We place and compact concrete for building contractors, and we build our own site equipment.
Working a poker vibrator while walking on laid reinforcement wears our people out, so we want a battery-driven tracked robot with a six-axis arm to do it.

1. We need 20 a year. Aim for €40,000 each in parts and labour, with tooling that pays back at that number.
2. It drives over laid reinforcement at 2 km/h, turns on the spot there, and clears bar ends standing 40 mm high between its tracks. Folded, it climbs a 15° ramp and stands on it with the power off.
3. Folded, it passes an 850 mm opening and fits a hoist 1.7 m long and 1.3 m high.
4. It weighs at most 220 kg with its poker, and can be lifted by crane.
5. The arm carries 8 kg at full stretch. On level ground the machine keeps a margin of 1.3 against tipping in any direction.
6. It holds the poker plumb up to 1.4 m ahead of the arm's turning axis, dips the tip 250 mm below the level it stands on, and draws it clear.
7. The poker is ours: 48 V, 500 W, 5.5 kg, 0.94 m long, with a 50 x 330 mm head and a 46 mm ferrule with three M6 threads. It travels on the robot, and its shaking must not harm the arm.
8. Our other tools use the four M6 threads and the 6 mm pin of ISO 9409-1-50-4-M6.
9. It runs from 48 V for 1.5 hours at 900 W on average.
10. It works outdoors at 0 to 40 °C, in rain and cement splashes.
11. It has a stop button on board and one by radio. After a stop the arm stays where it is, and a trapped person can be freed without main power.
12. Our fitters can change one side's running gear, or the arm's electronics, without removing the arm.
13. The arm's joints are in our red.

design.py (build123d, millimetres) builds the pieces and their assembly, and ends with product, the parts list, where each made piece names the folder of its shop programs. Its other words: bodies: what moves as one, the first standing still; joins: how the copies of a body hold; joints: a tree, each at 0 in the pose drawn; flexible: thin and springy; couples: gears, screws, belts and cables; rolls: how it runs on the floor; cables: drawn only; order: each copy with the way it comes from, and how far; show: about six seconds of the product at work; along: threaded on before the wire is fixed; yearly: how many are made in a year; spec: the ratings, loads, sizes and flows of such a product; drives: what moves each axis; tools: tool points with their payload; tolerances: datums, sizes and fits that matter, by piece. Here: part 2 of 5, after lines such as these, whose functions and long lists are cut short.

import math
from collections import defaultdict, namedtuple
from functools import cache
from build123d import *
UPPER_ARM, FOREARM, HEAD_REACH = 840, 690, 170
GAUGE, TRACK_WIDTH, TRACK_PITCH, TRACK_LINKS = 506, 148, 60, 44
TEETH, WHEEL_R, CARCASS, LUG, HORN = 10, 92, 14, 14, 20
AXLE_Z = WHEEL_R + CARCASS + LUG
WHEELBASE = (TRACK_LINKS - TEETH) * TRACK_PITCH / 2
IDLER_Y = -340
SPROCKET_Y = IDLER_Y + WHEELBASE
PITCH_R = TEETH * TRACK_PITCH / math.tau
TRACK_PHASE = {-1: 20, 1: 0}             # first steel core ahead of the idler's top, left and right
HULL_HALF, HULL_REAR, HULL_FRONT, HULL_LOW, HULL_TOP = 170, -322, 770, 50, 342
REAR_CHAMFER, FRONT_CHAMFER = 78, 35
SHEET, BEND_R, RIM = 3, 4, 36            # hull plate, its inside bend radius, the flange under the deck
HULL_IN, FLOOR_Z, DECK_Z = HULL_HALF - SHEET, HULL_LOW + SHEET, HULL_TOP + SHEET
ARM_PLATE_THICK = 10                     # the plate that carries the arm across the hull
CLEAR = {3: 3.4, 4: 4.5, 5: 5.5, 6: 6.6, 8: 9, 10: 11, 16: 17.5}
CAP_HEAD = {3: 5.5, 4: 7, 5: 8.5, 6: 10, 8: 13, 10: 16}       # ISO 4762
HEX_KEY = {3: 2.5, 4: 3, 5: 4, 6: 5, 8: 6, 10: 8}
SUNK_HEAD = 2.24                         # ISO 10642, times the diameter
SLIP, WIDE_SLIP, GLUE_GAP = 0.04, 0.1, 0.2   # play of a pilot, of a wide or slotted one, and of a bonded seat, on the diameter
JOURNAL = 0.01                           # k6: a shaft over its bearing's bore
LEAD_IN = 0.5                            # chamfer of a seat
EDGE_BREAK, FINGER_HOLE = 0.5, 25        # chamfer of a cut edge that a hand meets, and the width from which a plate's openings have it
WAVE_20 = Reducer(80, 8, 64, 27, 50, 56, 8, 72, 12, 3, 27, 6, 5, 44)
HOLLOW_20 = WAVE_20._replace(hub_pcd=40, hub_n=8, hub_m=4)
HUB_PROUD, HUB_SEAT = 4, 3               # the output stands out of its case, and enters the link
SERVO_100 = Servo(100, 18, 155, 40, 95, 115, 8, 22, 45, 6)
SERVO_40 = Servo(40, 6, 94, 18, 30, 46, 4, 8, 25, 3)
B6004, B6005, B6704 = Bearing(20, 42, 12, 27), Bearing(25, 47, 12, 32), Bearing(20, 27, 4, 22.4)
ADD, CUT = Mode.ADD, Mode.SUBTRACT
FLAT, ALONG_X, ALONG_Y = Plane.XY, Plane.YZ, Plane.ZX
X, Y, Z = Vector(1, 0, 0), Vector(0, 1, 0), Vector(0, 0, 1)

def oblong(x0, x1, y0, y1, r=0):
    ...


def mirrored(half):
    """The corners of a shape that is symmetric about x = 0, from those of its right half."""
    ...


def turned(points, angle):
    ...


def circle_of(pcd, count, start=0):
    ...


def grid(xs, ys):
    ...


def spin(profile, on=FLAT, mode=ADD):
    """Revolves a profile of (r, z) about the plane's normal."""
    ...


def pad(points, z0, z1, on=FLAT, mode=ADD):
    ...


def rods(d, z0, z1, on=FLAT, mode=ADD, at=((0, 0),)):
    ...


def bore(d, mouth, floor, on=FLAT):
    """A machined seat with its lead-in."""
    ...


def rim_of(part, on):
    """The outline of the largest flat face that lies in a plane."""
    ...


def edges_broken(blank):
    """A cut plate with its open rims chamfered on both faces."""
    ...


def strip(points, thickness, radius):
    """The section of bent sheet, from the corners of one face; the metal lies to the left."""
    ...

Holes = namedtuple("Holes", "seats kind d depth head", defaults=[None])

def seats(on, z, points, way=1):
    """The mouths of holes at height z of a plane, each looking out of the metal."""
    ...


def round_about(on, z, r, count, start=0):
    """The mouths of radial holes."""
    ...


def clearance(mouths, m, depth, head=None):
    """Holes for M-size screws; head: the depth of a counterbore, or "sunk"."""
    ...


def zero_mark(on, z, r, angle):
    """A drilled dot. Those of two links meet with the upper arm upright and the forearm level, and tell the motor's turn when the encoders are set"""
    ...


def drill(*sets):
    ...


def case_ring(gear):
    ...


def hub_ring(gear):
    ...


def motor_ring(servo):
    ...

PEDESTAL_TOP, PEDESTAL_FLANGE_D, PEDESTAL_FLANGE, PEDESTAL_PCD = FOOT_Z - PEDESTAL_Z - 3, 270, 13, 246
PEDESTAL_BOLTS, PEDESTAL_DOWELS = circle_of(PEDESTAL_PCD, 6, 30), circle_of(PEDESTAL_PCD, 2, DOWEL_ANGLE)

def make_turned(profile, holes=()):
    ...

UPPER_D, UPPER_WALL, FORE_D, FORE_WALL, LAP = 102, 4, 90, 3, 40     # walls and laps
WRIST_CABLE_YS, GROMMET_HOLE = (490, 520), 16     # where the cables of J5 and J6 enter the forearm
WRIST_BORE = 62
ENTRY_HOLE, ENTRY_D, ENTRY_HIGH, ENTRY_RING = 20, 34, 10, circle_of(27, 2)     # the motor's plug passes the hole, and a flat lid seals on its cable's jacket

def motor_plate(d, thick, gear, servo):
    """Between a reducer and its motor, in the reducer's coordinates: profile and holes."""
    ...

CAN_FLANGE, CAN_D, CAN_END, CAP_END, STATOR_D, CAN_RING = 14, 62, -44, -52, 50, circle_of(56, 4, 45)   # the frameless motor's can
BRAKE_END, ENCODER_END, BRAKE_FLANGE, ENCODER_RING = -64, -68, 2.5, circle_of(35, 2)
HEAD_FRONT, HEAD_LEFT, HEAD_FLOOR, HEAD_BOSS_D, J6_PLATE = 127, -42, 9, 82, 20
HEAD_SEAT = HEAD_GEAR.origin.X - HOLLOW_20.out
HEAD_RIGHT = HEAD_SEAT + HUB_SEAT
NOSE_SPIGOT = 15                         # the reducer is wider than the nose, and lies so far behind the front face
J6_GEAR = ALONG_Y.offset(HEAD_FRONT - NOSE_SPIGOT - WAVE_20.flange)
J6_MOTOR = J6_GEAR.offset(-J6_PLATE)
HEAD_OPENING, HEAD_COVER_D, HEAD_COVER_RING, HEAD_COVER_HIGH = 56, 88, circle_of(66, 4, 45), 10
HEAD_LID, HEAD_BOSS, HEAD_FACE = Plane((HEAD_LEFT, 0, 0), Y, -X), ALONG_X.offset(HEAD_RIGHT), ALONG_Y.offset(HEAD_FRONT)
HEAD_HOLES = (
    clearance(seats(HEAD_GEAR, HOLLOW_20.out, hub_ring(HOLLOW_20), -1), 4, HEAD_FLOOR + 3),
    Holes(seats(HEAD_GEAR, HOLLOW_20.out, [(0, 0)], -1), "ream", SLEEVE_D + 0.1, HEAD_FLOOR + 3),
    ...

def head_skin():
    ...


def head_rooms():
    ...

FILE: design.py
@cache
def make_end_housing():
    with BuildPart() as p:
        add(head_skin())
        add(head_rooms(), mode=CUT)
        chamfer([edge for face in (HEAD_BOSS, HEAD_LID, HEAD_FACE) for edge in rim_of(p.part, face).edges()], EDGE_BREAK)
        bore(HOLLOW_20.hub, HEAD_RIGHT, HEAD_SEAT, ALONG_X)
        bore(HEAD_OPENING, 0, -13, HEAD_LID)
        bore(WAVE_20.d + 0.1, HEAD_FRONT, J6_MOTOR.origin.Y, ALONG_Y)
        drill(*HEAD_HOLES)
    return p.part


FLANGE_PLATE, FLANGE_PLATE_HOLES = motor_plate(WAVE_20.d, J6_PLATE, WAVE_20, SERVO_40)
NOSE_RING, NOSE_LEN, NOSE_D, TOOL_D, TOOL_DISC = 4, 30, 62, 63, 12
NOSE_BORE, NOSE_SEAT = 56.5, (WAVE_20.d - WIDE_SLIP) / 2
NOSE = [(NOSE_BORE / 2, 0.5), (WAVE_20.barrel / 2 + 0.25, 0.5), (WAVE_20.barrel / 2 + 0.25, -NOSE_SPIGOT, -LEAD_IN), (NOSE_SEAT, -NOSE_SPIGOT, -LEAD_IN), (NOSE_SEAT, 0.5), (42, 0.5), (42, NOSE_RING, 1.5),
        (NOSE_D / 2, NOSE_RING, 1), (NOSE_D / 2, NOSE_LEN, 1.5), (NOSE_BORE / 2, NOSE_LEN, -0.5)]
NOTCH_ANGLE, NOTCH = -70, oblong(TOOL_D / 2 - 3, TOOL_D / 2 + 6, -3, 3, 3)     # the zero mark in the flange's rim
NOSE_HOLES = (clearance(seats(FLAT, -NOSE_SPIGOT, case_ring(WAVE_20), -1), 3, NOSE_SPIGOT + NOSE_RING), Holes(seats(FLAT, NOSE_LEN, circle_of(NOSE_D - 2, 8, 22.5)), "spot", 6, 3), zero_mark(FLAT, NOSE_LEN - 7, NOSE_D / 2, NOTCH_ANGLE))
TOOL_FACE = HEAD_REACH - J6_GEAR.origin.Y - WAVE_20.out
TOOL_FLANGE = [(4, 0), (WAVE_20.hub / 2, 0), (WAVE_20.hub / 2, -HUB_SEAT, -LEAD_IN), (27.5, -HUB_SEAT, -0.5), (27.5, TOOL_FACE - TOOL_DISC), (TOOL_D / 2, TOOL_FACE - TOOL_DISC, -0.5), (TOOL_D / 2, TOOL_FACE, -1), (4, TOOL_FACE, -0.5)]
TOOL_PCD, TOOL_GRIP = 50, 17             # rim, circle, threads and pin of ISO 9409-1-50-4-M6; a tool centres on the rim
TOOL_FLANGE_HOLES = (
    clearance(seats(FLAT, TOOL_FACE, hub_ring(WAVE_20)), 5, TOOL_FACE, TOOL_FACE - TOOL_GRIP),
    Holes(seats(FLAT, TOOL_FACE, circle_of(TOOL_PCD, 4, 45)), "tap", 6, 8),
    Holes(seats(FLAT, TOOL_FACE, circle_of(TOOL_PCD, 1)), "pin", 6, 7))


@cache
def make_tool_flange():
    with BuildPart() as p:
        spin(TOOL_FLANGE)
        pad(turned(NOTCH, NOTCH_ANGLE), TOOL_FACE - TOOL_DISC, TOOL_FACE, mode=CUT)
        drill(*TOOL_FLANGE_HOLES)
    return p.part


# ---------------------------------------------------------------- bought: reducers, motors, bearings, fasteners
def hub_threads(gear):
    return Holes(seats(FLAT, gear.out, hub_ring(gear)), "nut", gear.hub_m, 1.5 * gear.hub_m + 2)


@cache
def make_reducer_case(gear):
    end, room, hub, pilot = gear.out - HUB_PROUD, gear.wave / 2 + 2.5, gear.hub / 2 + 0.05, gear.pilot / 2
    with BuildPart() as p:
        spin([(room, 0.9 - gear.pilot_len), (room - 1.5, 0.9 - gear.pilot_len), (room - 1.5, -gear.pilot_len), (pilot, -gear.pilot_len, -0.5), (pilot, -5.9), (pilot - 1.5, -5.9), (pilot - 1.5, -3.1), (pilot, -3.1), (pilot, 0), (gear.d / 2, 0, -0.3), (gear.d / 2, gear.flange, -0.3),
              (gear.barrel / 2, gear.flange), (gear.barrel / 2, end, -0.5), (hub, end), (hub, end - 5), (hub + 3, end - 5), (hub + 3, end - 12), (hub, end - 12), (hub, 2), (room, 2)])
        rods(CLEAR[gear.case_m], 0, gear.flange, mode=CUT, at=case_ring(gear))
    return p.part


@cache
def make_reducer_output(gear, through):
    """The carrier or flexspline with the inner race of the output bearing; through: the bore along its axis."""
    end, room, hub, cup = gear.out - HUB_PROUD, gear.wave / 2 + 0.5, gear.hub / 2, gear.out - 1.5 * gear.hub_m - 4
    inside = [(through / 2, gear.out), (through / 2, cup), (room, cup)] if through < gear.wave else [(room, gear.out)]
    with BuildPart() as p:
        spin([(room, 1 - gear.pilot_len), (room + 1.9, 1 - gear.pilot_len), (room + 1.9, 2.1), (hub, 2.1), (hub, end - 11.95), (hub + 2.95, end - 11.95), (hub + 2.95, end - 5.05), (hub, end - 5.05), (hub, gear.out, -0.5), *inside])
        drill(hub_threads(gear))
    return p.part


@cache
def make_reducer_input(gear, shaft, key, z0, z1, floor=None):
    """The input gear or wave generator, bored and keyed for the motor's shaft; floor: where a blind bore ends."""
    floor = floor or min(z0, -gear.pilot_len)
    with BuildPart() as p:
        rods(min(shaft + shaft % 2 + 10, gear.wave), z0, z1)
        rods(gear.wave, 2 - gear.pilot_len, 0)
        rods(shaft, floor, z1, mode=CUT)
        if key:
            pad(oblong(0, shaft / 2 + 0.45 * key, -key / 2, key / 2), floor, z1, mode=CUT)
    return p.part


def servo_sockets(servo):
    """Station, diameter and length of the power and the encoder socket; the small motors have one socket for both."""
    return [(-78, 34, 50), (-146, 42, 38)] if servo.side == 100 else [(28 - servo.body, servo.side / 4 + 2, servo.side / 8 + 2)]


@cache
def make_servo(servo, box=False):
    half, head, seam = servo.side / 2, CAP_HEAD[servo.m] / 2, servo.side / 7 - servo.body
    notch, edge, cap = motor_ring(servo)[0][0] - head - 0.5, -servo.side / 40, 0.44 * servo.side
    ribbed = [q for k in range(4) for q in turned([(half - 0.5, notch, edge), (notch, notch, head), (notch, half - 0.5, edge)], 90 * k)]
    with BuildPart() as p:
        pad(oblong(-half, half, -half, half, servo.side / 10), -servo.flange, 0)
        pad([(0.98 * x, 0.98 * y, r) for x, y, r in ribbed], -servo.body, -servo.flange)
        pad(ribbed, seam + 0.5, -servo.flange - 1)
        pad(ribbed, -servo.body, seam - 0.5)
        if servo == SERVO_100:
            for k in range(4):
                for y in (8 - notch, notch - 8):
                    pad(turned(oblong(half - 2.5, half, y - 2, y + 2), 90 * k), seam + 0.5, -servo.flange - 1, mode=CUT)
            rods(5, half - 3, half, Plane.XZ, CUT, [(0, seam - 7)])
        spin([(0, -servo.body - servo.cap), (cap, -servo.body - servo.cap, servo.side / 14), (cap, -servo.body), (0, -servo.body)])
        spin([(0, 0), (servo.pilot / 2, 0), (servo.pilot / 2, 3, -0.5), (0, 3)])
        for z, d, length in servo_sockets(servo):
            spin([(0, cap - 12), (d / 2, cap - 12), (d / 2, half + 0.6 * length, -1), (0.4 * d, half + 0.6 * length), (0.4 * d, half + length, d / 8), (0, half + length)], Plane((0, 0, z), Y, X))
        if box:
            pad(oblong(-16, 16, -half - 28, 1 - half, 3), -36, -2)
        rods(CLEAR[servo.m], -servo.flange, 0, mode=CUT, at=motor_ring(servo))
        rods(servo.shaft + 0.1, -30.1, 3, mode=CUT)
        rods(servo.shaft + 6.1, -20.05, -9.95, mode=CUT)
    return p.part


@cache
def make_servo_shaft(servo):
    with BuildPart() as p:
        spin([(0, -30), (servo.shaft / 2, -30), (servo.shaft / 2, servo.shaft_len, -0.5), (0, servo.shaft_len)])
        rods(servo.shaft + 6, -20, -10)
        pad(oblong(0, servo.shaft / 2 + 0.4 * servo.key, -servo.key / 2, servo.key / 2), 7, servo.shaft_len - 2)
    return p.part


@cache
def make_ring(inside, outside, z0, z1):
    with BuildPart() as p:
        spin(oblong(inside / 2, outside / 2, z0, z1))
    return p.part


def make_inner_ring(bearing):
    return make_ring(bearing.bore, bearing.ring, 0, bearing.width)


def make_outer_ring(bearing):
    return make_ring(bearing.ring + 0.1, bearing.d, 0, bearing.width)


@cache
def make_o_ring(gear):
    with BuildPart() as p:
        Torus(gear.pilot / 2 - 0.5, 1)
    return p.part


BRAKE_THREADS = Holes(seats(FLAT, BRAKE_END, ENCODER_RING, -1), "nut", 3, 7)


@cache
def make_brake():
    with BuildPart() as p:
        spin([(13.1, BRAKE_END), (23, BRAKE_END), (23, CAP_END - BRAKE_FLANGE), (CAN_D / 2 - 0.25, CAP_END - BRAKE_FLANGE), (CAN_D / 2 - 0.25, CAP_END), (13.1, CAP_END)])
        rods(CLEAR[3], CAP_END - BRAKE_FLANGE, CAP_END, mode=CUT, at=CAN_RING)
        drill(BRAKE_THREADS)
    return p.part


@cache
def make_encoder():
    with BuildPart() as p:
        spin(oblong(12.3, 21.5, ENCODER_END, BRAKE_END))
        rods(CLEAR[3], ENCODER_END, BRAKE_END, mode=CUT, at=ENCODER_RING)
    return p.part


def hexagon(across_flats):
    return circle_of(across_flats / math.cos(math.pi / 6), 6)


@cache
def make_screw(standard, m, length):
    tip, r, key = [(0, -length), (m / 2, -length, -min(0.12 * m, 0.6))], m / 2, HEX_KEY[m]
    with BuildPart() as p:
        if standard == "ISO4762":
            spin([*tip, (r, 0), (CAP_HEAD[m] / 2, 0), (CAP_HEAD[m] / 2, m, -m / 10), (0, m)])
            pad(hexagon(key), 0.45 * m, m, mode=CUT)
        elif standard == "ISO7380":
            rim = {3: 2.85, 4: 3.8, 5: 4.75, 6: 5.25}[m]
            spin([*tip, (r, 0), (rim, 0), (rim, 0.08 * m), (0.72 * rim, 0.47 * m, 0.4 * m), (0.4 * m, 0.55 * m), (0, 0.55 * m)])
            pad(hexagon(HEX_KEY.get(m - 1, 2)), 0.2 * m, m, mode=CUT)
        elif standard == "ISO10642":
            spin([*tip, (r, r - SUNK_HEAD * r), (SUNK_HEAD * r, 0), (0, 0)])
            pad(hexagon(HEX_KEY.get(m - 1, 2)), -0.4 * m, 0, mode=CUT)
        else:
            spin([*tip, (r, 0), (0, 0)])
            pad(hexagon(1.6 * m), 0, 0.64 * m)
    return p.part


def make_dowel(d, length):
    return make_turned([(0, 0), (d / 2, 0, -d / 10), (d / 2, length, -d / 10), (0, length)])


@cache
def make_hex(across_flats, high, m):
    with BuildPart() as p:
        pad(hexagon(across_flats), 0, high)
        rods(m, 0, high, mode=CUT)
    return p.part


@cache
def make_lock_nut(across_flats, hexagon_high, high, m):
    with BuildPart() as p:
        add(make_hex(across_flats, hexagon_high, m))
        spin([(m / 2, hexagon_high), (0.47 * across_flats, hexagon_high), (0.4 * across_flats, high), (m / 2, high)])
    return p.part


Clinch = namedtuple("Clinch", "m hole d high")
CLINCH_4, CLINCH_6 = Clinch(4, 5.4, 7.9, 2), Clinch(6, 8.7, 11, 4)


def make_clinch_nut(nut):
    return make_turned([(nut.m / 2, -0.9), (nut.hole / 2, -0.9), (nut.hole / 2, 0), (nut.d / 2, 0), (nut.d / 2, nut.high), (nut.m / 2, nut.high)])


Gland = namedtuple("Gland", "m flats high")
GLAND_20, GLAND_32, GLAND_THREAD, GLAND_NUT = Gland(20, 24, 22), Gland(32, 36, 26), 11, 6


@cache
def make_gland(gland, *leads):
    """leads: the diameter and place of each hole in its seal."""
    with BuildPart() as p:
        rods(gland.m, -GLAND_THREAD, 0)
        pad(hexagon(gland.flats), 0, 5)
        spin([(0, 5), (gland.flats / 2 - 0.5, 5), (gland.flats / 2 - 0.5, gland.high, 4), (0, gland.high)])
        for d, place in leads:
            rods(d, -GLAND_THREAD, gland.high, mode=CUT, at=[place])
    return p.part


def gland_nut_thread(gland):
    return Holes(seats(FLAT, GLAND_NUT, [(0, 0)]), "nut", gland.m, GLAND_NUT)


def grommet_profile(hole, wall, cable):
    return [(cable / 2, 3), (hole / 2 + 4, 3, 2), (hole / 2 + 4, 0), (hole / 2, 0), (hole / 2, -wall), (cable / 2, -wall)]


@cache
def make_wrist_grommet():
    """z = 0 is the top of the tube, which runs along x."""
    with BuildPart() as p:
        spin([(WRIST_LEAD / 2, 3), (GROMMET_HOLE / 2 + 4, 3, 2), (GROMMET_HOLE / 2 + 4, -2), (WRIST_LEAD / 2, -2)])
        rods(FORE_D, -GROMMET_HOLE, GROMMET_HOLE, ALONG_X, CUT, [(0, -FORE_D / 2)])
        spin(oblong(WRIST_LEAD / 2, GROMMET_HOLE / 2, -FORE_WALL - 1, 1))
    return p.part


@cache
def make_cable_entry():
    """The cable leaves along +y."""
    with BuildPart() as p:
        spin([(0, ENTRY_HIGH - 1), (ENTRY_HOLE / 2, ENTRY_HIGH - 1), (ENTRY_HOLE / 2, 0), (ENTRY_D / 2, 0), (ENTRY_D / 2, ENTRY_HIGH, 1), (0, ENTRY_HIGH)])
        pad(oblong(-WRIST_LEAD / 2, WRIST_LEAD / 2, -WRIST_LEAD, WRIST_LEAD, WRIST_LEAD / 2), 0, ENTRY_D / 2, Plane((0, 0, 0), -X, Y), CUT)
        drill(clearance(seats(FLAT, ENTRY_HIGH, ENTRY_RING), 3, ENTRY_HIGH, 3))
    return p.part


WRIST_SOCKET_X, WRIST_SOCKET_LEN = 12, 36      # in the wrist plug's mouth


@cache
def make_wrist_socket():
    """The mated plug and socket on their foot; z = 0 is the mouth."""
    with BuildPart() as p:
        rods(WRIST_BORE, -24, 0)
        pad(oblong(-8, 8, WRIST_SOCKET_X, WRIST_BORE), -24, 0, mode=Mode.INTERSECT)
        pad(oblong(-22, 22, WRIST_SOCKET_X - 6, WRIST_SOCKET_X + 6, 1), -WRIST_SOCKET_LEN, 0)
    return p.part


CLIP_BORE, CLIP_AT, CLIP_WIDTH, CLIP_FOOT = 28, (24, 16.5), 15, 2     # the loop lies so far beside the screw, and off the seat


@cache
def make_loom_clip():
    with BuildPart() as p:
        pad(oblong(-8, CLIP_AT[0], -CLIP_WIDTH / 2, CLIP_WIDTH / 2), 0, CLIP_FOOT)
        for d, mode in ((2 * CLIP_AT[1] - 0.4, ADD), (CLIP_BORE, CUT)):
            rods(d, -CLIP_WIDTH / 2, CLIP_WIDTH / 2, Plane.XZ, mode, [CLIP_AT])
        rods(CLEAR[6], 0, CLIP_FOOT, mode=CUT)
    return p.part


@cache
def make_grease_nipple():
    with BuildPart() as p:
        spin([(0, -5.5), (4, -5.5, -0.5), (4, 0), (2.5, 0), (2.5, 6.5), (3.25, 8, 1.5), (3.25, 9, 1.5), (2, 11), (0, 11)])
        pad(hexagon(9), 0, 4)
    return p.part


@cache
def make_grease_plug():
    with BuildPart() as p:
        spin([(0, -6), (3, -6, -0.5), (3, 0), (0, 0)])
        pad(hexagon(3), -3, 0, mode=CUT)
    return p.part


EYE_SHANK = 17


@cache
def make_lifting_eye():
    with BuildPart() as p:
        spin([(0, -EYE_SHANK), (5, -EYE_SHANK, -0.6), (5, 0), (12.5, 0), (12.5, 3), (8, 8), (0, 8)])
        with Locations(Plane((0, 0, 22.5), Z, X)):
            Torus(17.5, 5)
    return p.part


def unit_ears(length):
    return [(-length / 2 - 6, 0), (length / 2 + 6, 0)]


@cache
def make_unit(length, width, high, m=4):
    """A bought electric unit on a foot with two ears, with a terminal strip on top."""
    with BuildPart() as p:
        pad(oblong(-length / 2 - 11, length / 2 + 11, -width / 2, width / 2, 2), 0, 2)
        pad(oblong(-length / 2, length / 2, -width / 2, width / 2, 2), 2, high - 8)
        pad(oblong(4 - length / 2, length / 2 - 4, -6, 6), high - 8, high)
        rods(CLEAR[m], 0, 2, mode=CUT, at=unit_ears(length))
    return p.part


# ---------------------------------------------------------------- tracks and running gear
TRACK_HOLE, HORN_GAP = (24, 32), 30
TREAD = [(13, -10), (27, -10), (33, -5), (42, -5), (48, -12), (TRACK_WIDTH / 2, -18), (TRACK_WIDTH / 2, 4), (50, 10), (43, 15), (33, 15), (27, 11), (13, 11)]


def along_track(s):
    """The plane on the track's inner face, s along the pitch line from the idler's top; z looks outward."""
    half = WHEELBASE + math.pi * PITCH_R
    lap, s = divmod(s % (2 * half), half)
    angle = max(s - WHEELBASE, 0) / PITCH_R + lap * math.pi
    out = Vector(0, math.sin(angle), math.cos(angle))
    return Plane(Y * (WHEELBASE - min(s, WHEELBASE) if lap else min(s, WHEELBASE)) + out * WHEEL_R, X, out)


@cache
def make_track(side):
    half, top = TRACK_WIDTH / 2, CARCASS + LUG
    with BuildPart() as link:
        for way in (1, -1):
            pad([(way * x, y) for x, y in TREAD], CARCASS - 5, top)
            pad([(way * (half - 13), top), (way * half, top - 7), (way * half, top)], -20, 20, Plane.XZ, CUT)
            pad([(-13, 3), (13, 3), (6, -HORN), (-6, -HORN)], HORN_GAP / 2, HORN_GAP / 2 + 11, Plane((0, 0, 0), Y * way, X * way))
        pad(oblong(-11, 11, -12, 12), CARCASS - 5, CARCASS + 3)
    with BuildPart() as window:
        pad(oblong(-TRACK_HOLE[0] / 2, TRACK_HOLE[0] / 2, -TRACK_HOLE[1] / 2, TRACK_HOLE[1] / 2), -4, CARCASS + 2)
    stations = [TRACK_PHASE[side] + k * TRACK_PITCH for k in range(TRACK_LINKS)]
    with BuildPart() as p:
        for r, mode in ((WHEEL_R + CARCASS, ADD), (WHEEL_R, CUT)):
            pad(oblong(-r, WHEELBASE + r, -r, r, r), -half, half, ALONG_X, mode)
        add([window.part.moved(along_track(s + TRACK_PITCH / 2).location) for s in stations], mode=CUT)
        add([solid.moved(along_track(s).location) for s in stations for solid in link.part.solids()])
        pad(oblong(-TRACK_WIDTH, TRACK_WIDTH, -AXLE_Z, WHEELBASE + AXLE_Z), -AXLE_Z - 5, -AXLE_Z, mode=CUT)
    return p.part


# The side frames and all that the tracks hide
FRAME_GAP, FRAME_PLATE = 112, 3
FRAME_PAD = (GAUGE - FRAME_GAP) / 2 - FRAME_PLATE - HULL_HALF
ROAD_R, ROAD_YS, STAY_YS, STAY_ZS = 55, (-100, 95, 290, 485), (-2, 388), (80, 160)
ROAD_Z = AXLE_Z - WHEEL_R + ROAD_R
ROAD_SPAN, IDLER_SPAN = 36, 22           # from a wheel's middle to its bearings
TENSION_Y, TENSION_X, TENSION_BAR, TENSION_SCREW, SPACER_D = -215, 46, (20, 60), 150, 26
TAKE_UP, LET_OFF = 18, 22                # the idler's travel, to tighten the track and to take it off
STAYS, TENSION_BOLTS = grid(STAY_YS, STAY_ZS), grid([TENSION_Y], (AXLE_Z - 20, AXLE_Z + 20))
FRAME_OUTLINE = [(-382, 84, 30), (-170, 62, 100), (525, 62, 20), (525, 125, 20), (420, 180, 40), (-180, 180, 100), (-382, 156, 30)]
SPANNER_WINDOW = oblong(-203, -146, 97, 160, 8)      # for a ratchet spanner on the tension screws and their lock nuts
FRAME_WINDOWS = [SPANNER_WINDOW, oblong(-126, -35, 115, 158, 20), oblong(35, 175, 115, 158, 20), oblong(210, 350, 115, 158, 20),
                 oblong(-298, -238, 96, 146, 20), oblong(-68, -30, 76, 102, 12), oblong(26, 64, 76, 102, 12), oblong(126, 260, 76, 102, 12), oblong(322, 360, 76, 102, 12), oblong(416, 470, 104, 138, 16)]


def wheel_bore(span):
    seat = (B6004.d - 0.2) / 2           # pressed into acetal, and still tight at 50 C
    return [(seat, span + 14, -LEAD_IN), (seat, span), (18, span), (18, -span), (seat, -span), (seat, -span - 14, -LEAD_IN)]


def axle_profile(span):
    end, r = FRAME_GAP / 2 - 0.5, (B6004.bore + JOURNAL) / 2
    return [(0, -end), (r, -end, -1), (r, -span), (12.5, -span, -0.3), (12.5, span, -0.3), (r, span), (r, end, -1), (0, end)]


def end_threads(end):
    return (Holes(seats(FLAT, end, [(0, 0)]) + seats(FLAT, -end, [(0, 0)], -1), "tap", 10, 22),)


def spacer_profile(span):
    return [(*q, -0.3) for q in grid([B6004.bore / 2 + 0.1], (FRAME_GAP / 2 - span - B6004.width, 0)) + grid([SPACER_D / 2], (0, FRAME_GAP / 2 - span - B6004.width))]


GROOVE_R, GROOVE_HALF = ROAD_R - HORN - 2, 29
ROAD_WHEEL = [(ROAD_R, -ROAD_SPAN - 14, -2), (ROAD_R, -GROOVE_HALF), (GROOVE_R, -GROOVE_HALF), (GROOVE_R, GROOVE_HALF), (ROAD_R, GROOVE_HALF), (ROAD_R, ROAD_SPAN + 14, -2), *wheel_bore(ROAD_SPAN)]
IDLER = [(32, -IDLER_SPAN - 14, -1), (32, -13, 6), (WHEEL_R, -13, -2), (WHEEL_R, 13, -2), (32, 13, 6), (32, IDLER_SPAN + 14, -1), *wheel_bore(IDLER_SPAN)]
IDLER_HOLES = (Holes(seats(FLAT, 13, circle_of(116, 6)), "drill", 36, 26),)
ROAD_AXLE, IDLER_AXLE, AXLE_HOLES = axle_profile(ROAD_SPAN), axle_profile(IDLER_SPAN), end_threads(FRAME_GAP / 2 - 0.5)
ROAD_SPACER, IDLER_SPACER = spacer_profile(ROAD_SPAN), spacer_profile(IDLER_SPAN)
STAY = [(6, -FRAME_GAP / 2), (12, -FRAME_GAP / 2, -0.5), (12, FRAME_GAP / 2, -0.5), (6, FRAME_GAP / 2)]     # the frame's bolts go through from outside
TENSION_BAR_HOLES = (
    Holes(seats(ALONG_X, FRAME_GAP / 2, grid([0], (-20, 20))) + seats(ALONG_X, -FRAME_GAP / 2, grid([0], (-20, 20)), -1), "tap", 10, 22),
    Holes(seats(ALONG_Y, TENSION_BAR[0] / 2, grid([0], (-TENSION_X, TENSION_X))), "nut", 10, TENSION_BAR[0]))


@cache
def frame_plate_blank():
    with BuildPart() as p:
        pad(FRAME_OUTLINE, 0, FRAME_PLATE)
        for window in FRAME_WINDOWS + [oblong(IDLER_Y - TAKE_UP - 5.5, IDLER_Y + LET_OFF + 5.5, AXLE_Z - 5.5, AXLE_Z + 5.5, 5.5)]:
            pad(window, 0, FRAME_PLATE, mode=CUT)
        rods(CLEAR[10], 0, FRAME_PLATE, mode=CUT, at=STAYS + TENSION_BOLTS + grid(ROAD_YS, [ROAD_Z]))
    return p.part


@cache
def make_frame_plate():
    return edges_broken(frame_plate_blank())


PAD_SIZE = (40, 116)
PAD_HOLES = (clearance(seats(FLAT, FRAME_PAD, grid([0], [z - sum(STAY_ZS) / 2 for z in STAY_ZS])), 10, FRAME_PAD),)


@cache
def make_frame_pad():
    with BuildPart() as p:
        pad(oblong(-PAD_SIZE[0] / 2, PAD_SIZE[0] / 2, -PAD_SIZE[1] / 2, PAD_SIZE[1] / 2), 0, FRAME_PAD)
        drill(*PAD_HOLES)
    return p.part


@cache
def make_tension_bar():
    with BuildPart() as p:
        Box(FRAME_GAP, *TENSION_BAR)
        drill(*TENSION_BAR_HOLES)
    return p.part


# The track drive: z outward from the hull's side
DOUBLER, DOUBLER_OUTLINE = 4, [(-135, -66, 10), (85, -66, 60), (85, 85, 84), (-135, 85, 40)]     # welded on: it spreads the track's pull into the hull
DRIVE_RING, DRIVE_PILOT, DRIVE_FLANGE, DRIVE_SPAN = circle_of(85, 4, 45), 60, DOUBLER + 10, (13, 39)
SHAFT_D, SHAFT_ENDS = 25, (-84, 104)     # it slides in the gearbox, and the housing alone locates it
HUB_BORE, HUB_TIGHT = 24, 0.04           # the hub is shrunk on, and its key only backs the fit up
KEY, KEY_HIGH, KEY_DEPTH, KEYWAY_DEPTH = 8, 7, 4, 3.3     # DIN 6885
Keyed = namedtuple("Keyed", "d z length")
GEARBOX_KEY, HUB_KEY = Keyed(SHAFT_D, -45.5, 70), Keyed(HUB_BORE, 77, 50)     # the first bears 60 MPa at 140 N m
CIRCLIP_D, CIRCLIP, CIRCLIP_GROOVE, INNER_BEARING = 23.9, 1.2, 1.3, DRIVE_SPAN[0] - B6005.width     # DIN 471, 25 x 1.2
SPROCKET_THICK, HUB_D, SPROCKET_RING = 15, 44, circle_of(68, 6)     # the teeth guide the track within 4.5 mm, half its gap to the hull
SPROCKET_AT, HOUSING_END, HUB_END = GAUGE / 2 - HULL_HALF - SPROCKET_THICK / 2, DRIVE_SPAN[1] + B6005.width, SHAFT_ENDS[1] + 1
HOUSING_SEAT = (B6005.d - 0.02) / 2       # N7
BEARING_HOUSING = [(HOUSING_SEAT, -6, -LEAD_IN), ((DRIVE_PILOT - SLIP) / 2, -6, -LEAD_IN), ((DRIVE_PILOT - SLIP) / 2, DOUBLER), (52, DOUBLER, -0.5), (52, DRIVE_FLANGE, -1), (31, DRIVE_FLANGE, 3), (31, HOUSING_END, -1),
                   (HOUSING_SEAT, HOUSING_END, -LEAD_IN), (HOUSING_SEAT, DRIVE_SPAN[1]), (20.5, DRIVE_SPAN[1]), (20.5, DRIVE_SPAN[0]), (HOUSING_SEAT, DRIVE_SPAN[0])]
BEARING_HOUSING_HOLES = (clearance(seats(FLAT, DOUBLER, DRIVE_RING, -1), 8, DRIVE_FLANGE - DOUBLER),)
SHAFT_R, SHAFT_JOURNAL, HUB_JOURNAL = (SHAFT_D - SLIP) / 2, (B6005.bore + JOURNAL) / 2, (HUB_BORE + HUB_TIGHT) / 2
DRIVE_SHAFT = [(0, SHAFT_ENDS[0]), (SHAFT_R, SHAFT_ENDS[0], -1), (SHAFT_R, -5), (SHAFT_JOURNAL, -3), (SHAFT_JOURNAL, DRIVE_SPAN[0]), (14.5, DRIVE_SPAN[0], -0.3), (14.5, DRIVE_SPAN[1], -0.3),
               (SHAFT_JOURNAL, DRIVE_SPAN[1]), (SHAFT_JOURNAL, HOUSING_END - 1.5), (HUB_JOURNAL, HOUSING_END - 0.5), (HUB_JOURNAL, SHAFT_ENDS[1], -1), (0, SHAFT_ENDS[1])]
DRIVE_SHAFT_HOLES = (Holes(seats(FLAT, SHAFT_ENDS[1], [(0, 0)]), "tap", 8, 20),)
KEY_SLOT = KEY - 0.02                    # P9 in the shaft
SPROCKET_HUB = [(HUB_BORE / 2, HOUSING_END, -LEAD_IN), (15, HOUSING_END), (15, HOUSING_END + 1.5), (HUB_D / 2, HOUSING_END + 1.5, -0.5), (HUB_D / 2, SPROCKET_AT - 10, 2), (42, SPROCKET_AT - 10, -0.5), (42, SPROCKET_AT, -0.5),
                (HUB_D / 2, SPROCKET_AT), (HUB_D / 2, HUB_END, -1), (HUB_BORE / 2, HUB_END, -LEAD_IN)]
SPROCKET_HUB_HOLES = (Holes(seats(FLAT, SPROCKET_AT, SPROCKET_RING), "nut", 8, 10),)
SPROCKET_HOLES = clearance(seats(FLAT, SPROCKET_THICK, SPROCKET_RING), 8, SPROCKET_THICK)


def key_seat(key):
    return Plane((key.d / 2 - KEY_DEPTH, 0, key.z), Y, X)


def key_outline(key, width=KEY):
    return oblong(-width / 2, width / 2, -key.length / 2, key.length / 2, width / 2)


def keyway(bore_d):
    return oblong(0, bore_d / 2 + KEYWAY_DEPTH, -KEY / 2, KEY / 2)


@cache
def make_drive_shaft():
    with BuildPart() as p:
        spin(DRIVE_SHAFT)
        spin(oblong(CIRCLIP_D / 2, SHAFT_JOURNAL + 1, INNER_BEARING - CIRCLIP_GROOVE, INNER_BEARING), mode=CUT)
        drill(*DRIVE_SHAFT_HOLES)
        for key in (GEARBOX_KEY, HUB_KEY):
            pad(key_outline(key, KEY_SLOT), 0, KEY_HIGH, key_seat(key), CUT)
    return p.part


@cache
def make_circlip():
    with BuildPart() as p:
        add(make_ring(CIRCLIP_D, 29, 0, CIRCLIP))
        pad(oblong(0, 16, -1.5, 1.5), 0, CIRCLIP, mode=CUT)
    return p.part


@cache
def make_key(key):
    with BuildPart() as p:
        pad(key_outline(key), 0, KEY_HIGH)
    return p.part


@cache
def make_sprocket_hub():
    with BuildPart() as p:
        spin(SPROCKET_HUB)
        pad(keyway(HUB_BORE), HOUSING_END, HUB_END, mode=CUT)
        drill(*SPROCKET_HUB_HOLES)
    return p.part


@cache
def make_sprocket():
    tooth = [(WHEEL_R - 6, -15.5), (WHEEL_R + 14, -7, 4), (WHEEL_R + 14, 7, 4), (WHEEL_R - 6, 15.5)]
    with BuildPart() as p:
        rods(2 * WHEEL_R, 0, SPROCKET_THICK)
        for k in range(TEETH):
            pad(turned(tooth, k * 360 / TEETH), 0, SPROCKET_THICK)
        rods(HUB_D + 0.3, 0, SPROCKET_THICK, mode=CUT)
        drill(SPROCKET_HOLES)
        rods(32, 0, SPROCKET_THICK, mode=CUT, at=circle_of(126, TEETH, 18))
    return p.part


GEARBOX_HALF, WORM_Z, GEARMOTOR_REAR = 42.5, 50, -235     # size 50 worm gearbox
CRANK_HEX, CRANK_D, CRANK_ARM, CRANK_SHANK, CRANK_GRIP, CRANK_OFF = 12, 20, 60, 70, 70, 14     # the worm's free end and its hand crank, whose arm turns ahead of the tracks; stowed, it lies so far off the wall
GEARBOX_THREADS = Holes(seats(ALONG_X, GEARBOX_HALF, DRIVE_RING) + seats(ALONG_X, -GEARBOX_HALF, DRIVE_RING, -1), "nut", 8, 15)


@cache
def make_gearmotor():
    worm = Plane((0, 0, WORM_Z), Z, Y)
    with BuildPart() as p:
        pad(oblong(-60, 60, -60, 60, 12), -GEARBOX_HALF, GEARBOX_HALF, ALONG_X)
        rods(66, -78, 66, worm)
        pad(hexagon(CRANK_HEX), 66, 84, worm)
        pad(oblong(-40, 40, -40, 40, 12), GEARMOTOR_REAR + 35, -78, worm)
        rods(70, GEARMOTOR_REAR, GEARMOTOR_REAR + 35, worm)
        rods(20, 0, 52, Plane((0, GEARMOTOR_REAR + 55, WORM_Z)))
        rods(40.1, -GEARBOX_HALF, GEARBOX_HALF, ALONG_X, CUT)
        rods(48.1, -15.05, 15.05, ALONG_X, CUT)
        for way in (1, -1):
            rods(DRIVE_PILOT, GEARBOX_HALF - 4, GEARBOX_HALF, Plane((0, 0, 0), Y, X * way), CUT)
        drill(GEARBOX_THREADS)
    return p.part


@cache
def make_hand_crank():
    """z = 0 is the mouth of its socket."""
    with BuildPart() as p:
        rods(CRANK_D, 0, CRANK_SHANK)
        pad(oblong(-12, CRANK_ARM + 12, -12, 12, 12), CRANK_SHANK, CRANK_SHANK + 8)
        rods(CRANK_D, CRANK_SHANK + 8, CRANK_SHANK + 8 + CRANK_GRIP, at=[(CRANK_ARM, 0)])
        pad(hexagon(CRANK_HEX + 0.2), 0, 16, mode=CUT)
    return p.part


@cache
def make_crank_clamp():
    """z = 0 is its foot; the crank's shank lies in it along y."""
    with BuildPart() as p:
        pad(mirrored([(14, 0), (14, 20), (CRANK_D / 2, 20), (CRANK_D / 2, CRANK_OFF - CRANK_D / 2, CRANK_D / 2)]), -20, 20, Plane.XZ)
    return p.part


@cache
def make_gearmotor_output():
    end = GEARBOX_HALF - 4
    with BuildPart() as p:
        rods(40, -end, end)
        rods(48, -15, 15)
        rods(SHAFT_D, -end, end, mode=CUT)
        pad(keyway(SHAFT_D), -end, end, mode=CUT)
    return p.part


# ---------------------------------------------------------------- hull (in the robot's coordinates)
HULL_LINE = [(HULL_REAR, HULL_TOP), (HULL_REAR, HULL_LOW + REAR_CHAMFER), (HULL_REAR + REAR_CHAMFER, HULL_LOW), (HULL_FRONT - FRONT_CHAMFER, HULL_LOW), (HULL_FRONT, HULL_LOW + FRONT_CHAMFER), (HULL_FRONT, HULL_TOP)]
DECK_SCREW_X, DECK_SCREW_YS, RIB_YS = 150, (-205, 210, 300, 610), (25, 415)
RIB_TOP = HULL_TOP - SHEET - 0.5         # a weld's gap under the flange
DECK_SCREWS = grid((-DECK_SCREW_X, DECK_SCREW_X), DECK_SCREW_YS)
ARM_PLATE_SCREWS = grid((-DECK_SCREW_X, DECK_SCREW_X), range(-120, 121, 60))      # through the deck into the hull's flanges
FRONT_EYES, REAR_EYES, WELD_NUT = grid((-DECK_SCREW_X, DECK_SCREW_X), [745]), grid((-112, 112), [-112]), 8     # for the crane and for tying down
GASKET_WIDE, GASKET_THICK, HATCH_GAP = 8, 3, 2     # foam, squeezed by a third
REAR_WALL, FRONT_WALL = Plane((0, HULL_REAR, 0), X, -Y), Plane((0, HULL_FRONT, 0), -X, Y)
REAR_FACE = REAR_WALL.offset(HATCH_GAP + SHEET)
FRONT_FACE, MAIN_AT, MAIN_EARS, MAIN_NECK = FRONT_WALL.offset(HATCH_GAP + SHEET), (30, 270), grid((-26, 26), (-26, 26)), 32     # the main switch
CRANK_HOLE, WORM_ENDS = 24, grid((GEARBOX_HALF - HULL_IN, HULL_IN - GEARBOX_HALF), [AXLE_Z + WORM_Z])     # the hand cranks reach the worms here
# The electrics come out through the rear wall, the gearmotors through the front wall
END_OPENING, END_PANEL, END_SCREWS = oblong(-140, 140, 146, 322, 10), oblong(-HULL_HALF, HULL_HALF, 132, HULL_TOP, 3), grid((-154, 154), (152, 236, 320))
DRAIN_D, DRAINS = 6, grid((-150, 150), (-110, 220, 560))
STOP_AT, SOCKET_AT, STOP_EARS, SOCKET_EARS = (-101, 290), (101, 260), grid((-25, 25), [0]), grid((-18, 18), [0])
TRAY_MOUNTS, TRAY_OUTLINE, TRAY_PLATE, MOUNT_HIGH = grid((-112, 112), (-222, -4)), oblong(-125, 125, -235, 9, 6), 4, 15
BATTERY_SIZE, BATTERY_Y, BATTERY_MAT = (200, 170, 260), 247, 3

BATTERY_RODS, BATTERY_ROD = grid((-113, 113), [BATTERY_Y]), 285


def moved_by(points, origin):
    return [(q[0] + origin[0], q[1] + origin[1], *q[2:]) for q in points]


def make_gasket(opening):
    (x0, y0, r), _, (x1, y1, _), _ = opening
    return make_plate(oblong(x0 - GASKET_WIDE, x1 + GASKET_WIDE, y0 - GASKET_WIDE, y1 + GASKET_WIDE, r + GASKET_WIDE), GASKET_THICK, [opening])


@cache
def make_belly():
    flange = [(HULL_HALF - RIM - 0.5, HULL_TOP), (HULL_HALF - RIM - 0.5, RIB_TOP), (HULL_IN - BEND_R + 1, RIB_TOP), (HULL_IN + 1, RIB_TOP - BEND_R), (HULL_IN + 1, HULL_TOP)]
    with BuildPart() as p:
        pad(strip(HULL_LINE, SHEET, BEND_R), -HULL_IN, HULL_IN, ALONG_X)
        for way in (1, -1):
            pad([(way * x, z) for x, z in flange], -HULL_FRONT, -HULL_REAR, Plane.XZ, CUT)
        for wall in (REAR_WALL, FRONT_WALL):
            pad(END_OPENING, -SHEET, 0, wall, CUT)
            rods(CLINCH_4.hole, -SHEET, 0, wall, CUT, END_SCREWS)
        rods(DRAIN_D, HULL_LOW, FLOOR_Z, mode=CUT, at=DRAINS)
        rods(CLEAR[5], HULL_LOW, FLOOR_Z, mode=CUT, at=TRAY_MOUNTS)
        rods(CLINCH_6.hole, HULL_LOW, FLOOR_Z, mode=CUT, at=BATTERY_RODS)
    return p.part


REAR_PANEL_HOLES = (Holes(seats(FLAT, SHEET, moved_by(SOCKET_EARS, SOCKET_AT)), "nut", 3, SHEET),)


@cache
def rear_panel_blank():
    return make_plate(END_PANEL, SHEET, [(CLEAR[4], END_SCREWS), (22, [STOP_AT, SOCKET_AT]), (CLEAR[5], moved_by(STOP_EARS, STOP_AT))], REAR_PANEL_HOLES)


@cache
def make_rear_panel():
    return edges_broken(rear_panel_blank())


@cache
def front_panel_blank():
    return make_plate(END_PANEL, SHEET, [(CLEAR[4], END_SCREWS), (MAIN_NECK + 0.5, [MAIN_AT]), (CLEAR[5], moved_by(MAIN_EARS, MAIN_AT)), (CRANK_HOLE, WORM_ENDS)])


@cache
def make_front_panel():
    return edges_broken(front_panel_blank())


@cache
def make_drive_doubler():
    return make_plate(DOUBLER_OUTLINE, DOUBLER, [(DRIVE_PILOT + 0.3, [(0, 0)]), (CLEAR[8], DRIVE_RING)])


@cache
def make_hull_side(side):
    with BuildPart() as p:
        pad(strip([(HULL_HALF, HULL_LOW), (HULL_HALF, HULL_TOP), (HULL_HALF - RIM, HULL_TOP)], SHEET, BEND_R), -HULL_FRONT, -HULL_REAR, Plane.XZ)
        pad([q if k in (0, 5) else (*q, SHEET + BEND_R) for k, q in enumerate(HULL_LINE)], 0, HULL_HALF, ALONG_X, Mode.INTERSECT)
        rods(DRIVE_PILOT + 0.3, HULL_IN, HULL_HALF, ALONG_X, CUT, [(SPROCKET_Y, AXLE_Z)])
        rods(CLEAR[8], HULL_IN, HULL_HALF, ALONG_X, CUT, moved_by(DRIVE_RING, (SPROCKET_Y, AXLE_Z)))
        rods(CLEAR[10], HULL_IN, HULL_HALF, ALONG_X, CUT, STAYS)
        rods(CLINCH_6.hole, HULL_TOP - SHEET, HULL_TOP, mode=CUT, at=DECK_SCREWS + ARM_PLATE_SCREWS)
        rods(CLEAR[10], HULL_TOP - SHEET, HULL_TOP, mode=CUT, at=FRONT_EYES)
        if side < 0:
            mirror(about=Plane.YZ, mode=Mode.REPLACE)
    return p.part


@cache
def make_hull_rib():
    with BuildPart() as p:
        pad(mirrored([(HULL_IN, FLOOR_Z, -8), (HULL_IN, RIB_TOP, -8), (HULL_IN - 28, RIB_TOP, 3), (HULL_IN - 55, FLOOR_Z + 45, 30)]), 0, SHEET)
    return p.part


# ---------------------------------------------------------------- deck, rear frame and boxes
PROFILE, FRAME_HALF, POST_LEN, RAIL_Y = 30, 180, 240, -310      # slotted profile 30 x 30, slot 8
RAIL_Z, RAIL_BOLTS, BRACKET_LEG, BRACKET_HOLE, BRACKET_WALL = DECK_Z + PROFILE / 2, (-95, 95), 35, 21, 4
ARM_PLATE, MOTOR_WELL = oblong(-HULL_HALF, HULL_HALF, -PEDESTAL_FLANGE_D / 2, PEDESTAL_FLANGE_D / 2, 8), 186
DECK_LIP = 3                                                    # it covers the front wall's cut edge
HATCH_OPENING, HATCH, HATCH_SCREWS = oblong(-128, 128, 158, 336, 8), oblong(-142, 142, 137, 357, 8), grid((-85, 85), (145, 349))
BOX_LEFT, BOX_RIGHT, BOX_NEAR, BOX_FAR, BOX_TOP, BOX_SHEET = 5, 150, 360, 580, 598, 2                     # the black drive box
RACK_SCREWS, RACK_HOLE, DECK_GLAND, LOOM_GLAND = grid((30, 122), (385, 555)), (112, 435), (-116, -165), (108, -165)
ARM_PLATE_HOLES = (
    Holes(seats(FLAT, ARM_PLATE_THICK, PEDESTAL_BOLTS + REAR_EYES), "nut", 10, ARM_PLATE_THICK),
    clearance(seats(FLAT, ARM_PLATE_THICK, ARM_PLATE_SCREWS), 6, ARM_PLATE_THICK),
    Holes(seats(FLAT, ARM_PLATE_THICK, PEDESTAL_DOWELS), "ream", 8, ARM_PLATE_THICK))


def make_plate(points, thick, cuts=(), holes=()):
    """Flat sheet; cuts: (diameter, centres) or a list of corners."""
    with BuildPart() as p:
        pad(points, 0, thick)
        for cut in cuts:
            rods(cut[0], 0, thick, mode=CUT, at=cut[1]) if isinstance(cut, tuple) else pad(cut, 0, thick, mode=CUT)
        drill(*holes)
    return p.part


@cache
def deck_blank():
    return make_plate(oblong(-HULL_HALF, HULL_HALF, HULL_REAR, HULL_FRONT + DECK_LIP, 3), SHEET, [
        (CLEAR[6], DECK_SCREWS + ARM_PLATE_SCREWS + grid(RAIL_BOLTS, [RAIL_Y])), (MOTOR_WELL, [(0, 0)]), (CLEAR[10], PEDESTAL_BOLTS + REAR_EYES + FRONT_EYES), (40, [RACK_HOLE]), (GLAND_32.m + 0.5, [LOOM_GLAND]),
        (GLAND_20.m + 0.5, [DECK_GLAND]), (CLINCH_4.hole, HATCH_SCREWS), (CLEAR[4], RACK_SCREWS), (CLEAR[REST_D], [REST_AT]), HATCH_OPENING])


@cache
def make_deck():
    return edges_broken(deck_blank())


@cache
def arm_plate_blank():
    return make_plate(ARM_PLATE, ARM_PLATE_THICK, [(MOTOR_WELL + 4, [(0, 0)])], ARM_PLATE_HOLES)


@cache
def make_arm_plate():
    return edges_broken(arm_plate_blank())


@cache
def make_hatch():
    return make_plate(HATCH, SHEET, [(CLEAR[4], HATCH_SCREWS)])


@cache
def make_battery_clamp():
    return make_plate(oblong(-124, 124, -20, 20, 6), TRAY_PLATE, [(CLEAR[6], [(x, 0) for x, _ in BATTERY_RODS])])


# Units on the electrics tray: place, and length, width, height
TRAY_UNITS = {"Track driver": ((-36, -78), (140, 120, 36)), "Contactor": ((85, -50), (46, 56, 70)), "Main fuse": ((85, -108), (46, 30, 35)), "Branch fuses": ((85, -139), (46, 24, 35)),
              "Converter 24 V": ((-50, -190), (74, 70, 36)), "Converter 12 V": ((50, -190), (74, 70, 36))}
TRAY_SCREWS = [q for place, size in TRAY_UNITS.values() for q in moved_by(unit_ears(size[0]), place)]
TRAY_HOLES = (Holes(seats(FLAT, TRAY_PLATE, TRAY_SCREWS), "nut", 4, TRAY_PLATE),)


@cache
def make_electrics_tray():
    return make_plate(TRAY_OUTLINE, TRAY_PLATE, [(CLEAR[5], TRAY_MOUNTS)], TRAY_HOLES)


@cache
def make_battery():
    x, y, z = BATTERY_SIZE
    with BuildPart() as p:
        pad(oblong(-x / 2, x / 2, -y / 2, y / 2, 8), 0, z)
        rods(16, z, z + 10, at=grid((-60, 60), [-55]))
    return p.part


PROFILE_SECTION = [q for k in range(4) for q in turned([(15, -15, 1.5), (15, -4), (12.8, -4), (12.8, -8.2), (10.2, -8.2), (6, -4), (6, 4), (10.2, 8.2), (12.8, 8.2), (12.8, 4), (15, 4)], 90 * k)]
PROFILE_BORE, PROFILE_CORNERS, SLOT_LIP = 6.8, grid((-11.6, 11.6), (-11.6, 11.6)), 2.2
RAIL_HOLES = (Holes(round_about(FLAT, FRAME_HALF, 6, 1), "drill", 6.6, 12.5),)


@cache
def make_profile(length, holes=False):
    with BuildPart() as p:
        pad(PROFILE_SECTION, 0, length)
        rods(PROFILE_BORE, 0, length, mode=CUT)
        rods(3.2, 0, length, mode=CUT, at=PROFILE_CORNERS)
        drill(*RAIL_HOLES * holes)
    return p.part


@cache
def make_slot_nut():
    """z = 0 is the profile's face."""
    with BuildPart() as p:
        pad(mirrored([(3.9, -0.6), (3.9, -SLOT_LIP), (7.8, -SLOT_LIP), (7.8, -4.6), (5, -7.4)]), -8, 8, Plane((0, 0, 0), Y, X))
        rods(6, -8, 0, mode=CUT)
    return p.part


@cache
def make_bracket():
    with BuildPart() as p:
        pad([(0, 0), (BRACKET_LEG, 0), (BRACKET_LEG, BRACKET_WALL), (BRACKET_WALL, BRACKET_LEG), (0, BRACKET_LEG)], -14, 14, Plane.XZ)
        pad(oblong(BRACKET_WALL, BRACKET_LEG, -11, 11), BRACKET_WALL, BRACKET_LEG, mode=CUT)
        rods(CLEAR[6], 0, BRACKET_WALL, mode=CUT, at=[(BRACKET_HOLE, 0)])
        rods(CLEAR[6], 0, BRACKET_WALL, ALONG_X, CUT, [(0, BRACKET_HOLE)])
    return p.part


CASE_WIDE, CASE_HIGH, CASE_DEEP, CASE_SHEET = 300, 235, 68, 1.5     # the silver control box
CASE_NEAR = Plane((0, RAIL_Y + PROFILE / 2, DECK_Z + CASE_HIGH / 2), X, Y)
CASE_FAR = Plane(CASE_NEAR.origin + Y * CASE_DEEP, X, -Y)
CASE_HALF = (CASE_DEEP - HATCH_GAP) / 2                             # a foam seal lies between the halves
CASE_POSTS, CASE_BOLTS, CASE_GLAND = grid((-130, 130), (-92, 92)), grid((-50, 50), [CASE_HIGH / 2 - PROFILE / 2]), (108, -52)
BOARD_SIZE, BOARD_AT, BOARD_HOLES, STANDOFF = (110, 80), (-62, 45), grid((-50, 50), (-35, 35)), 8
BOARD_THICK, BOARD_PLUGS = 1.6, {"24 V": (-42, -27), "0 V": (-38.04, -27), "relay inputs": (-27, -27), "relay contacts": (11, -27), "status": (39, -27),
                                 "stop button": (-40, 22), "radio stop": (-25, 22), "contactor": (-5, 22), "drives": (14.96, 22)}
CASE_UNITS = {"Computer": ((66, 35), (100, 100, 36)), "Radio receiver": ((41, -58), (58, 76, 26)), "Safety relay": ((-62, -52), (100, 98, 23))}
COMPUTER_EARS, *RAISED_EARS = (moved_by(unit_ears(size[0]), place) for place, size in CASE_UNITS.values())
CASE_EARS = sum(RAISED_EARS, [])
# The computer lies flat on the lid, and a finned sink on the lid's outside, both on thermal paste. 20 of its 25 W go that way, and the air inside stays 11 K over the outside
COOLER_AT, COOLER_LEN, COOLER_BASE, COOLER_FINS, COOLER_FIN, COOLER_PITCH, COOLER_HIGH = (34, 25), 100, 5, 24, 2, 8, 20
COOLER_SCREWS = grid([COOLER_AT[0] - 10 * COOLER_PITCH], (COOLER_AT[1] - 35, COOLER_AT[1] + 35))
COOLER_HOLES = (Holes(seats(Plane.XZ.shift_origin((-COOLER_AT[0], 0, -COOLER_AT[1])), 0, COMPUTER_EARS + COOLER_SCREWS), "nut", 3, COOLER_BASE),)
CASE_STANDOFFS = moved_by(BOARD_HOLES, BOARD_AT) + CASE_EARS
# The leads that leave the box: diameter, and place in the glands' seals. All but the antenna's go on through the deck
BOX_LEADS = dict(zip(("12 V return", "12 V", "0 V", "24 V", "stop button", "contactor", "drives", "bus", "camera", "antenna"),
                     zip((2.5, 2.5, 2.5, 2.5, 3.5, 3.5, 4.5, 3.5, 4, 2.5), circle_of(16, 8, 202.5) + circle_of(5, 2))))


def channel(wide, high, deep, sheet):
    """Sheet with its two edges at y bent up along +z."""
    pad(strip([(-high / 2, deep), (-high / 2, 0), (high / 2, 0), (high / 2, deep)], sheet, sheet), -wide / 2, wide / 2, ALONG_X)


@cache
def make_control_box():
    with BuildPart() as p:
        channel(CASE_WIDE, CASE_HIGH, CASE_HALF, CASE_SHEET)
        rods(4, 0, CASE_SHEET, mode=CUT, at=CASE_POSTS)
        rods(CLEAR[6], 0, CASE_SHEET, mode=CUT, at=CASE_BOLTS)
    return p.part


@cache
def make_control_box_lid():
    with BuildPart() as p:
        channel(CASE_WIDE, CASE_HIGH, CASE_HALF, CASE_SHEET)
        rods(CLEAR[4], 0, CASE_SHEET, mode=CUT, at=CASE_POSTS)
        rods(4.2, 0, CASE_SHEET, mode=CUT, at=CASE_STANDOFFS)
        rods(CLEAR[3], 0, CASE_SHEET, mode=CUT, at=COMPUTER_EARS + COOLER_SCREWS)
        rods(GLAND_32.m + 0.5, 0, CASE_SHEET, mode=CUT, at=[CASE_GLAND])
    return p.part


@cache
def make_box_side():
    """It is welded into each end of both halves."""
    return make_plate(mirrored([(CASE_HIGH / 2 - CASE_SHEET, CASE_SHEET, CASE_SHEET), (CASE_HIGH / 2 - CASE_SHEET, CASE_HALF)]), CASE_SHEET)


@cache
def make_box_seal():
    inset = lambda by: oblong(by - CASE_WIDE / 2, CASE_WIDE / 2 - by, by - CASE_HIGH / 2, CASE_HIGH / 2 - by)
    with BuildPart() as p:
        pad(inset(0), CASE_HALF, CASE_HALF + GASKET_THICK)
        pad(inset(CASE_SHEET), CASE_HALF - GASKET_WIDE, CASE_HALF)
        pad(inset(CASE_SHEET + GASKET_THICK), 0, CASE_DEEP, mode=CUT)
    return p.part


def finned(wide, base, fins, fin, pitch, high):
    """The section of a heat sink, whose fins stand along +y."""
    return mirrored([(wide / 2, 0), (wide / 2, base)] + [((k + 0.5) * pitch + side * fin / 2, base + up * high) for k in reversed(range(fins // 2)) for side, up in ((1, 0), (1, 1), (-1, 1), (-1, 0))])


COOLER_SECTION = finned(COOLER_FINS * COOLER_PITCH, COOLER_BASE, COOLER_FINS, COOLER_FIN, COOLER_PITCH, COOLER_HIGH)


@cache
def make_computer_sink():
    with BuildPart() as p:
        pad(COOLER_SECTION, -COOLER_LEN / 2, COOLER_LEN / 2)
        drill(*COOLER_HOLES)
    return p.part


@cache
def make_safety_board():
    return make_plate(oblong(-BOARD_SIZE[0] / 2, BOARD_SIZE[0] / 2, -BOARD_SIZE[1] / 2, BOARD_SIZE[1] / 2), BOARD_THICK, [(3.2, BOARD_HOLES)])


# The drive box is two channels welded into one another. A heat sink shuts its far end, and draws out with the six servo drives on it
SINK_AT, SINK_FACE = Pos((BOX_LEFT + BOX_RIGHT) / 2, BOX_FAR + HATCH_GAP, (DECK_Z + BOX_TOP) / 2), Plane((0, 0, 0), Z, -Y)
SINK_WIDE, SINK_ENDS, SINK_BASE, SINK_SLANT, FINS, FIN, FIN_PITCH, FIN_HIGH = 140, (-122, 126), 6, 30, 12, 2.5, 12, 45
SINK_SECTION = finned(SINK_WIDE, SINK_BASE, FINS, FIN, FIN_PITCH, FIN_HIGH)
DRIVE_SIZE, DRIVE_PLACES = (80, 34, 96), grid((-52, 52), (-3 * FIN_PITCH, 0, 3 * FIN_PITCH))
DRIVE_SCREWS = [q for place in DRIVE_PLACES for q in moved_by(unit_ears(DRIVE_SIZE[0]), place)]
SINK_OPENING, SINK_SCREWS = oblong(-104, 104, -54, 54, 2), grid((-116.5, 116.5), (-4 * FIN_PITCH, 4 * FIN_PITCH))
SINK_HOLES = (Holes(seats(SINK_FACE, 0, DRIVE_SCREWS), "nut", 4, SINK_BASE), clearance(seats(SINK_FACE, 0, SINK_SCREWS), 4, SINK_BASE))
RACK_END = Plane(SINK_AT * SINK_FACE.offset(HATCH_GAP).location)
# The arm's connector has the cut-out and holes of size 24B
CONNECTOR, CONNECTOR_HOLE, CONNECTOR_SCREWS = Plane((124, BOX_NEAR, 440), Z, -Y), oblong(-56, 56, -17.5, 17.5, 2), grid((-65, 65), (-16, 16))
CONNECTOR_FLANGE, CONNECTOR_INSIDE, CONNECTOR_HIGH, HOOD_END, CONNECTOR_END = 4, -14, 29, 91, 115
# The drives' terminals are plugged and pulled through a cover in the right wall
RIGHT_WALL = ALONG_X.offset(BOX_RIGHT)
SIDE_OPENING, SIDE_COVER, SIDE_SCREWS = oblong(386, 470, 366, 578, 6), oblong(366, 490, 356, 588, 6), grid((373, 483), (372, 472, 572))
# The brake release, low on the same wall, and the neck through which its leads go in
RELEASE, RELEASE_SIZE, RELEASE_NECK, RELEASE_NECK_D = Plane((BOX_RIGHT, 536, 402), Z, X), (70, 76, 40), (-20, 24), 16
# The two hand cranks hang on the left wall
CRANK_WALL, CRANK_PLACES = Plane((BOX_LEFT, 0, 0), Z, -X), grid((460, 560), [425])
SENSOR_AT, SENSOR_SIZE, SENSOR_FEET, SCANNER_RING, DOME_R = (73, 532), (96, 88, 70), grid((-24, 36), (-32, 32)), circle_of(44, 3, 90), 40


@cache
def make_drive_rack():
    right, low, top = BOX_RIGHT - BOX_SHEET, DECK_Z + BOX_SHEET, BOX_TOP - BOX_SHEET
    with BuildPart() as p:
        pad(strip([(right, BOX_FAR), (BOX_LEFT, BOX_FAR), (BOX_LEFT, BOX_NEAR), (right, BOX_NEAR)], BOX_SHEET, BOX_SHEET), low, top)
        pad([(BOX_LEFT, low), (right, low, BOX_SHEET), (right, top, BOX_SHEET), (BOX_LEFT, top)], -BOX_FAR, -BOX_NEAR, Plane.XZ, Mode.INTERSECT)
        for wall, opening, nuts in ((RACK_END, SINK_OPENING, SINK_SCREWS), (CONNECTOR.offset(-BOX_SHEET), CONNECTOR_HOLE, CONNECTOR_SCREWS)):
            pad(opening, 0, BOX_SHEET, wall, CUT)
            rods(CLINCH_4.hole, 0, BOX_SHEET, wall, CUT, nuts)
    return p.part


@cache
def make_drive_hood():
    with BuildPart() as p:
        pad(strip([(BOX_LEFT, DECK_Z), (BOX_RIGHT, DECK_Z), (BOX_RIGHT, BOX_TOP), (BOX_LEFT, BOX_TOP)], BOX_SHEET, BOX_SHEET), -BOX_FAR, -BOX_NEAR, Plane.XZ)
        rods(CLINCH_4.hole, DECK_Z, DECK_Z + BOX_SHEET, mode=CUT, at=RACK_SCREWS)
        rods(40, DECK_Z, DECK_Z + BOX_SHEET, mode=CUT, at=[RACK_HOLE])
        rods(CLEAR[4], BOX_TOP - BOX_SHEET, BOX_TOP, mode=CUT, at=moved_by(SENSOR_FEET, SENSOR_AT))
        rods(20, BOX_TOP - BOX_SHEET, BOX_TOP, mode=CUT, at=[SENSOR_AT])
        pad(SIDE_OPENING, -BOX_SHEET, 0, RIGHT_WALL, CUT)
        rods(CLINCH_4.hole, -BOX_SHEET, 0, RIGHT_WALL, CUT, SIDE_SCREWS)
        rods(CLINCH_4.hole, -BOX_SHEET, 0, RELEASE, CUT, unit_ears(RELEASE_SIZE[0]))
        rods(RELEASE_NECK_D + 0.5, -BOX_SHEET, 0, RELEASE, CUT, [RELEASE_NECK])
    return p.part


@cache
def make_side_cover():
    return make_plate(SIDE_COVER, BOX_SHEET, [(CLEAR[4], SIDE_SCREWS)])


@cache
def make_brake_release():
    length, width, high = RELEASE_SIZE
    with BuildPart() as p:
        pad(oblong(-length / 2 - 11, length / 2 + 11, -width / 2, width / 2, 4), 0, 2)
        pad(oblong(-length / 2, length / 2, -width / 2, width / 2, 6), 2, high)
        rods(18, high, high + 6, at=grid([-17], (-18, 18)))
        rods(28, high, high + 8, at=[(15, 0)])
        rods(22, high + 1, high + 8, mode=CUT, at=[(15, 0)])
        rods(RELEASE_NECK_D, -BOX_SHEET, 0, at=[RELEASE_NECK])
        rods(CLEAR[4], 0, 2, mode=CUT, at=unit_ears(length))
    return p.part


@cache
def make_heat_sink():
    with BuildPart() as p:
        pad(SINK_SECTION, *SINK_ENDS)
        split(bisect_by=Plane((0, 0, SINK_ENDS[1]), X, (0, math.tan(math.radians(SINK_SLANT)), 1)), keep=Keep.BOTTOM)
        drill(*SINK_HOLES)
    return p.part
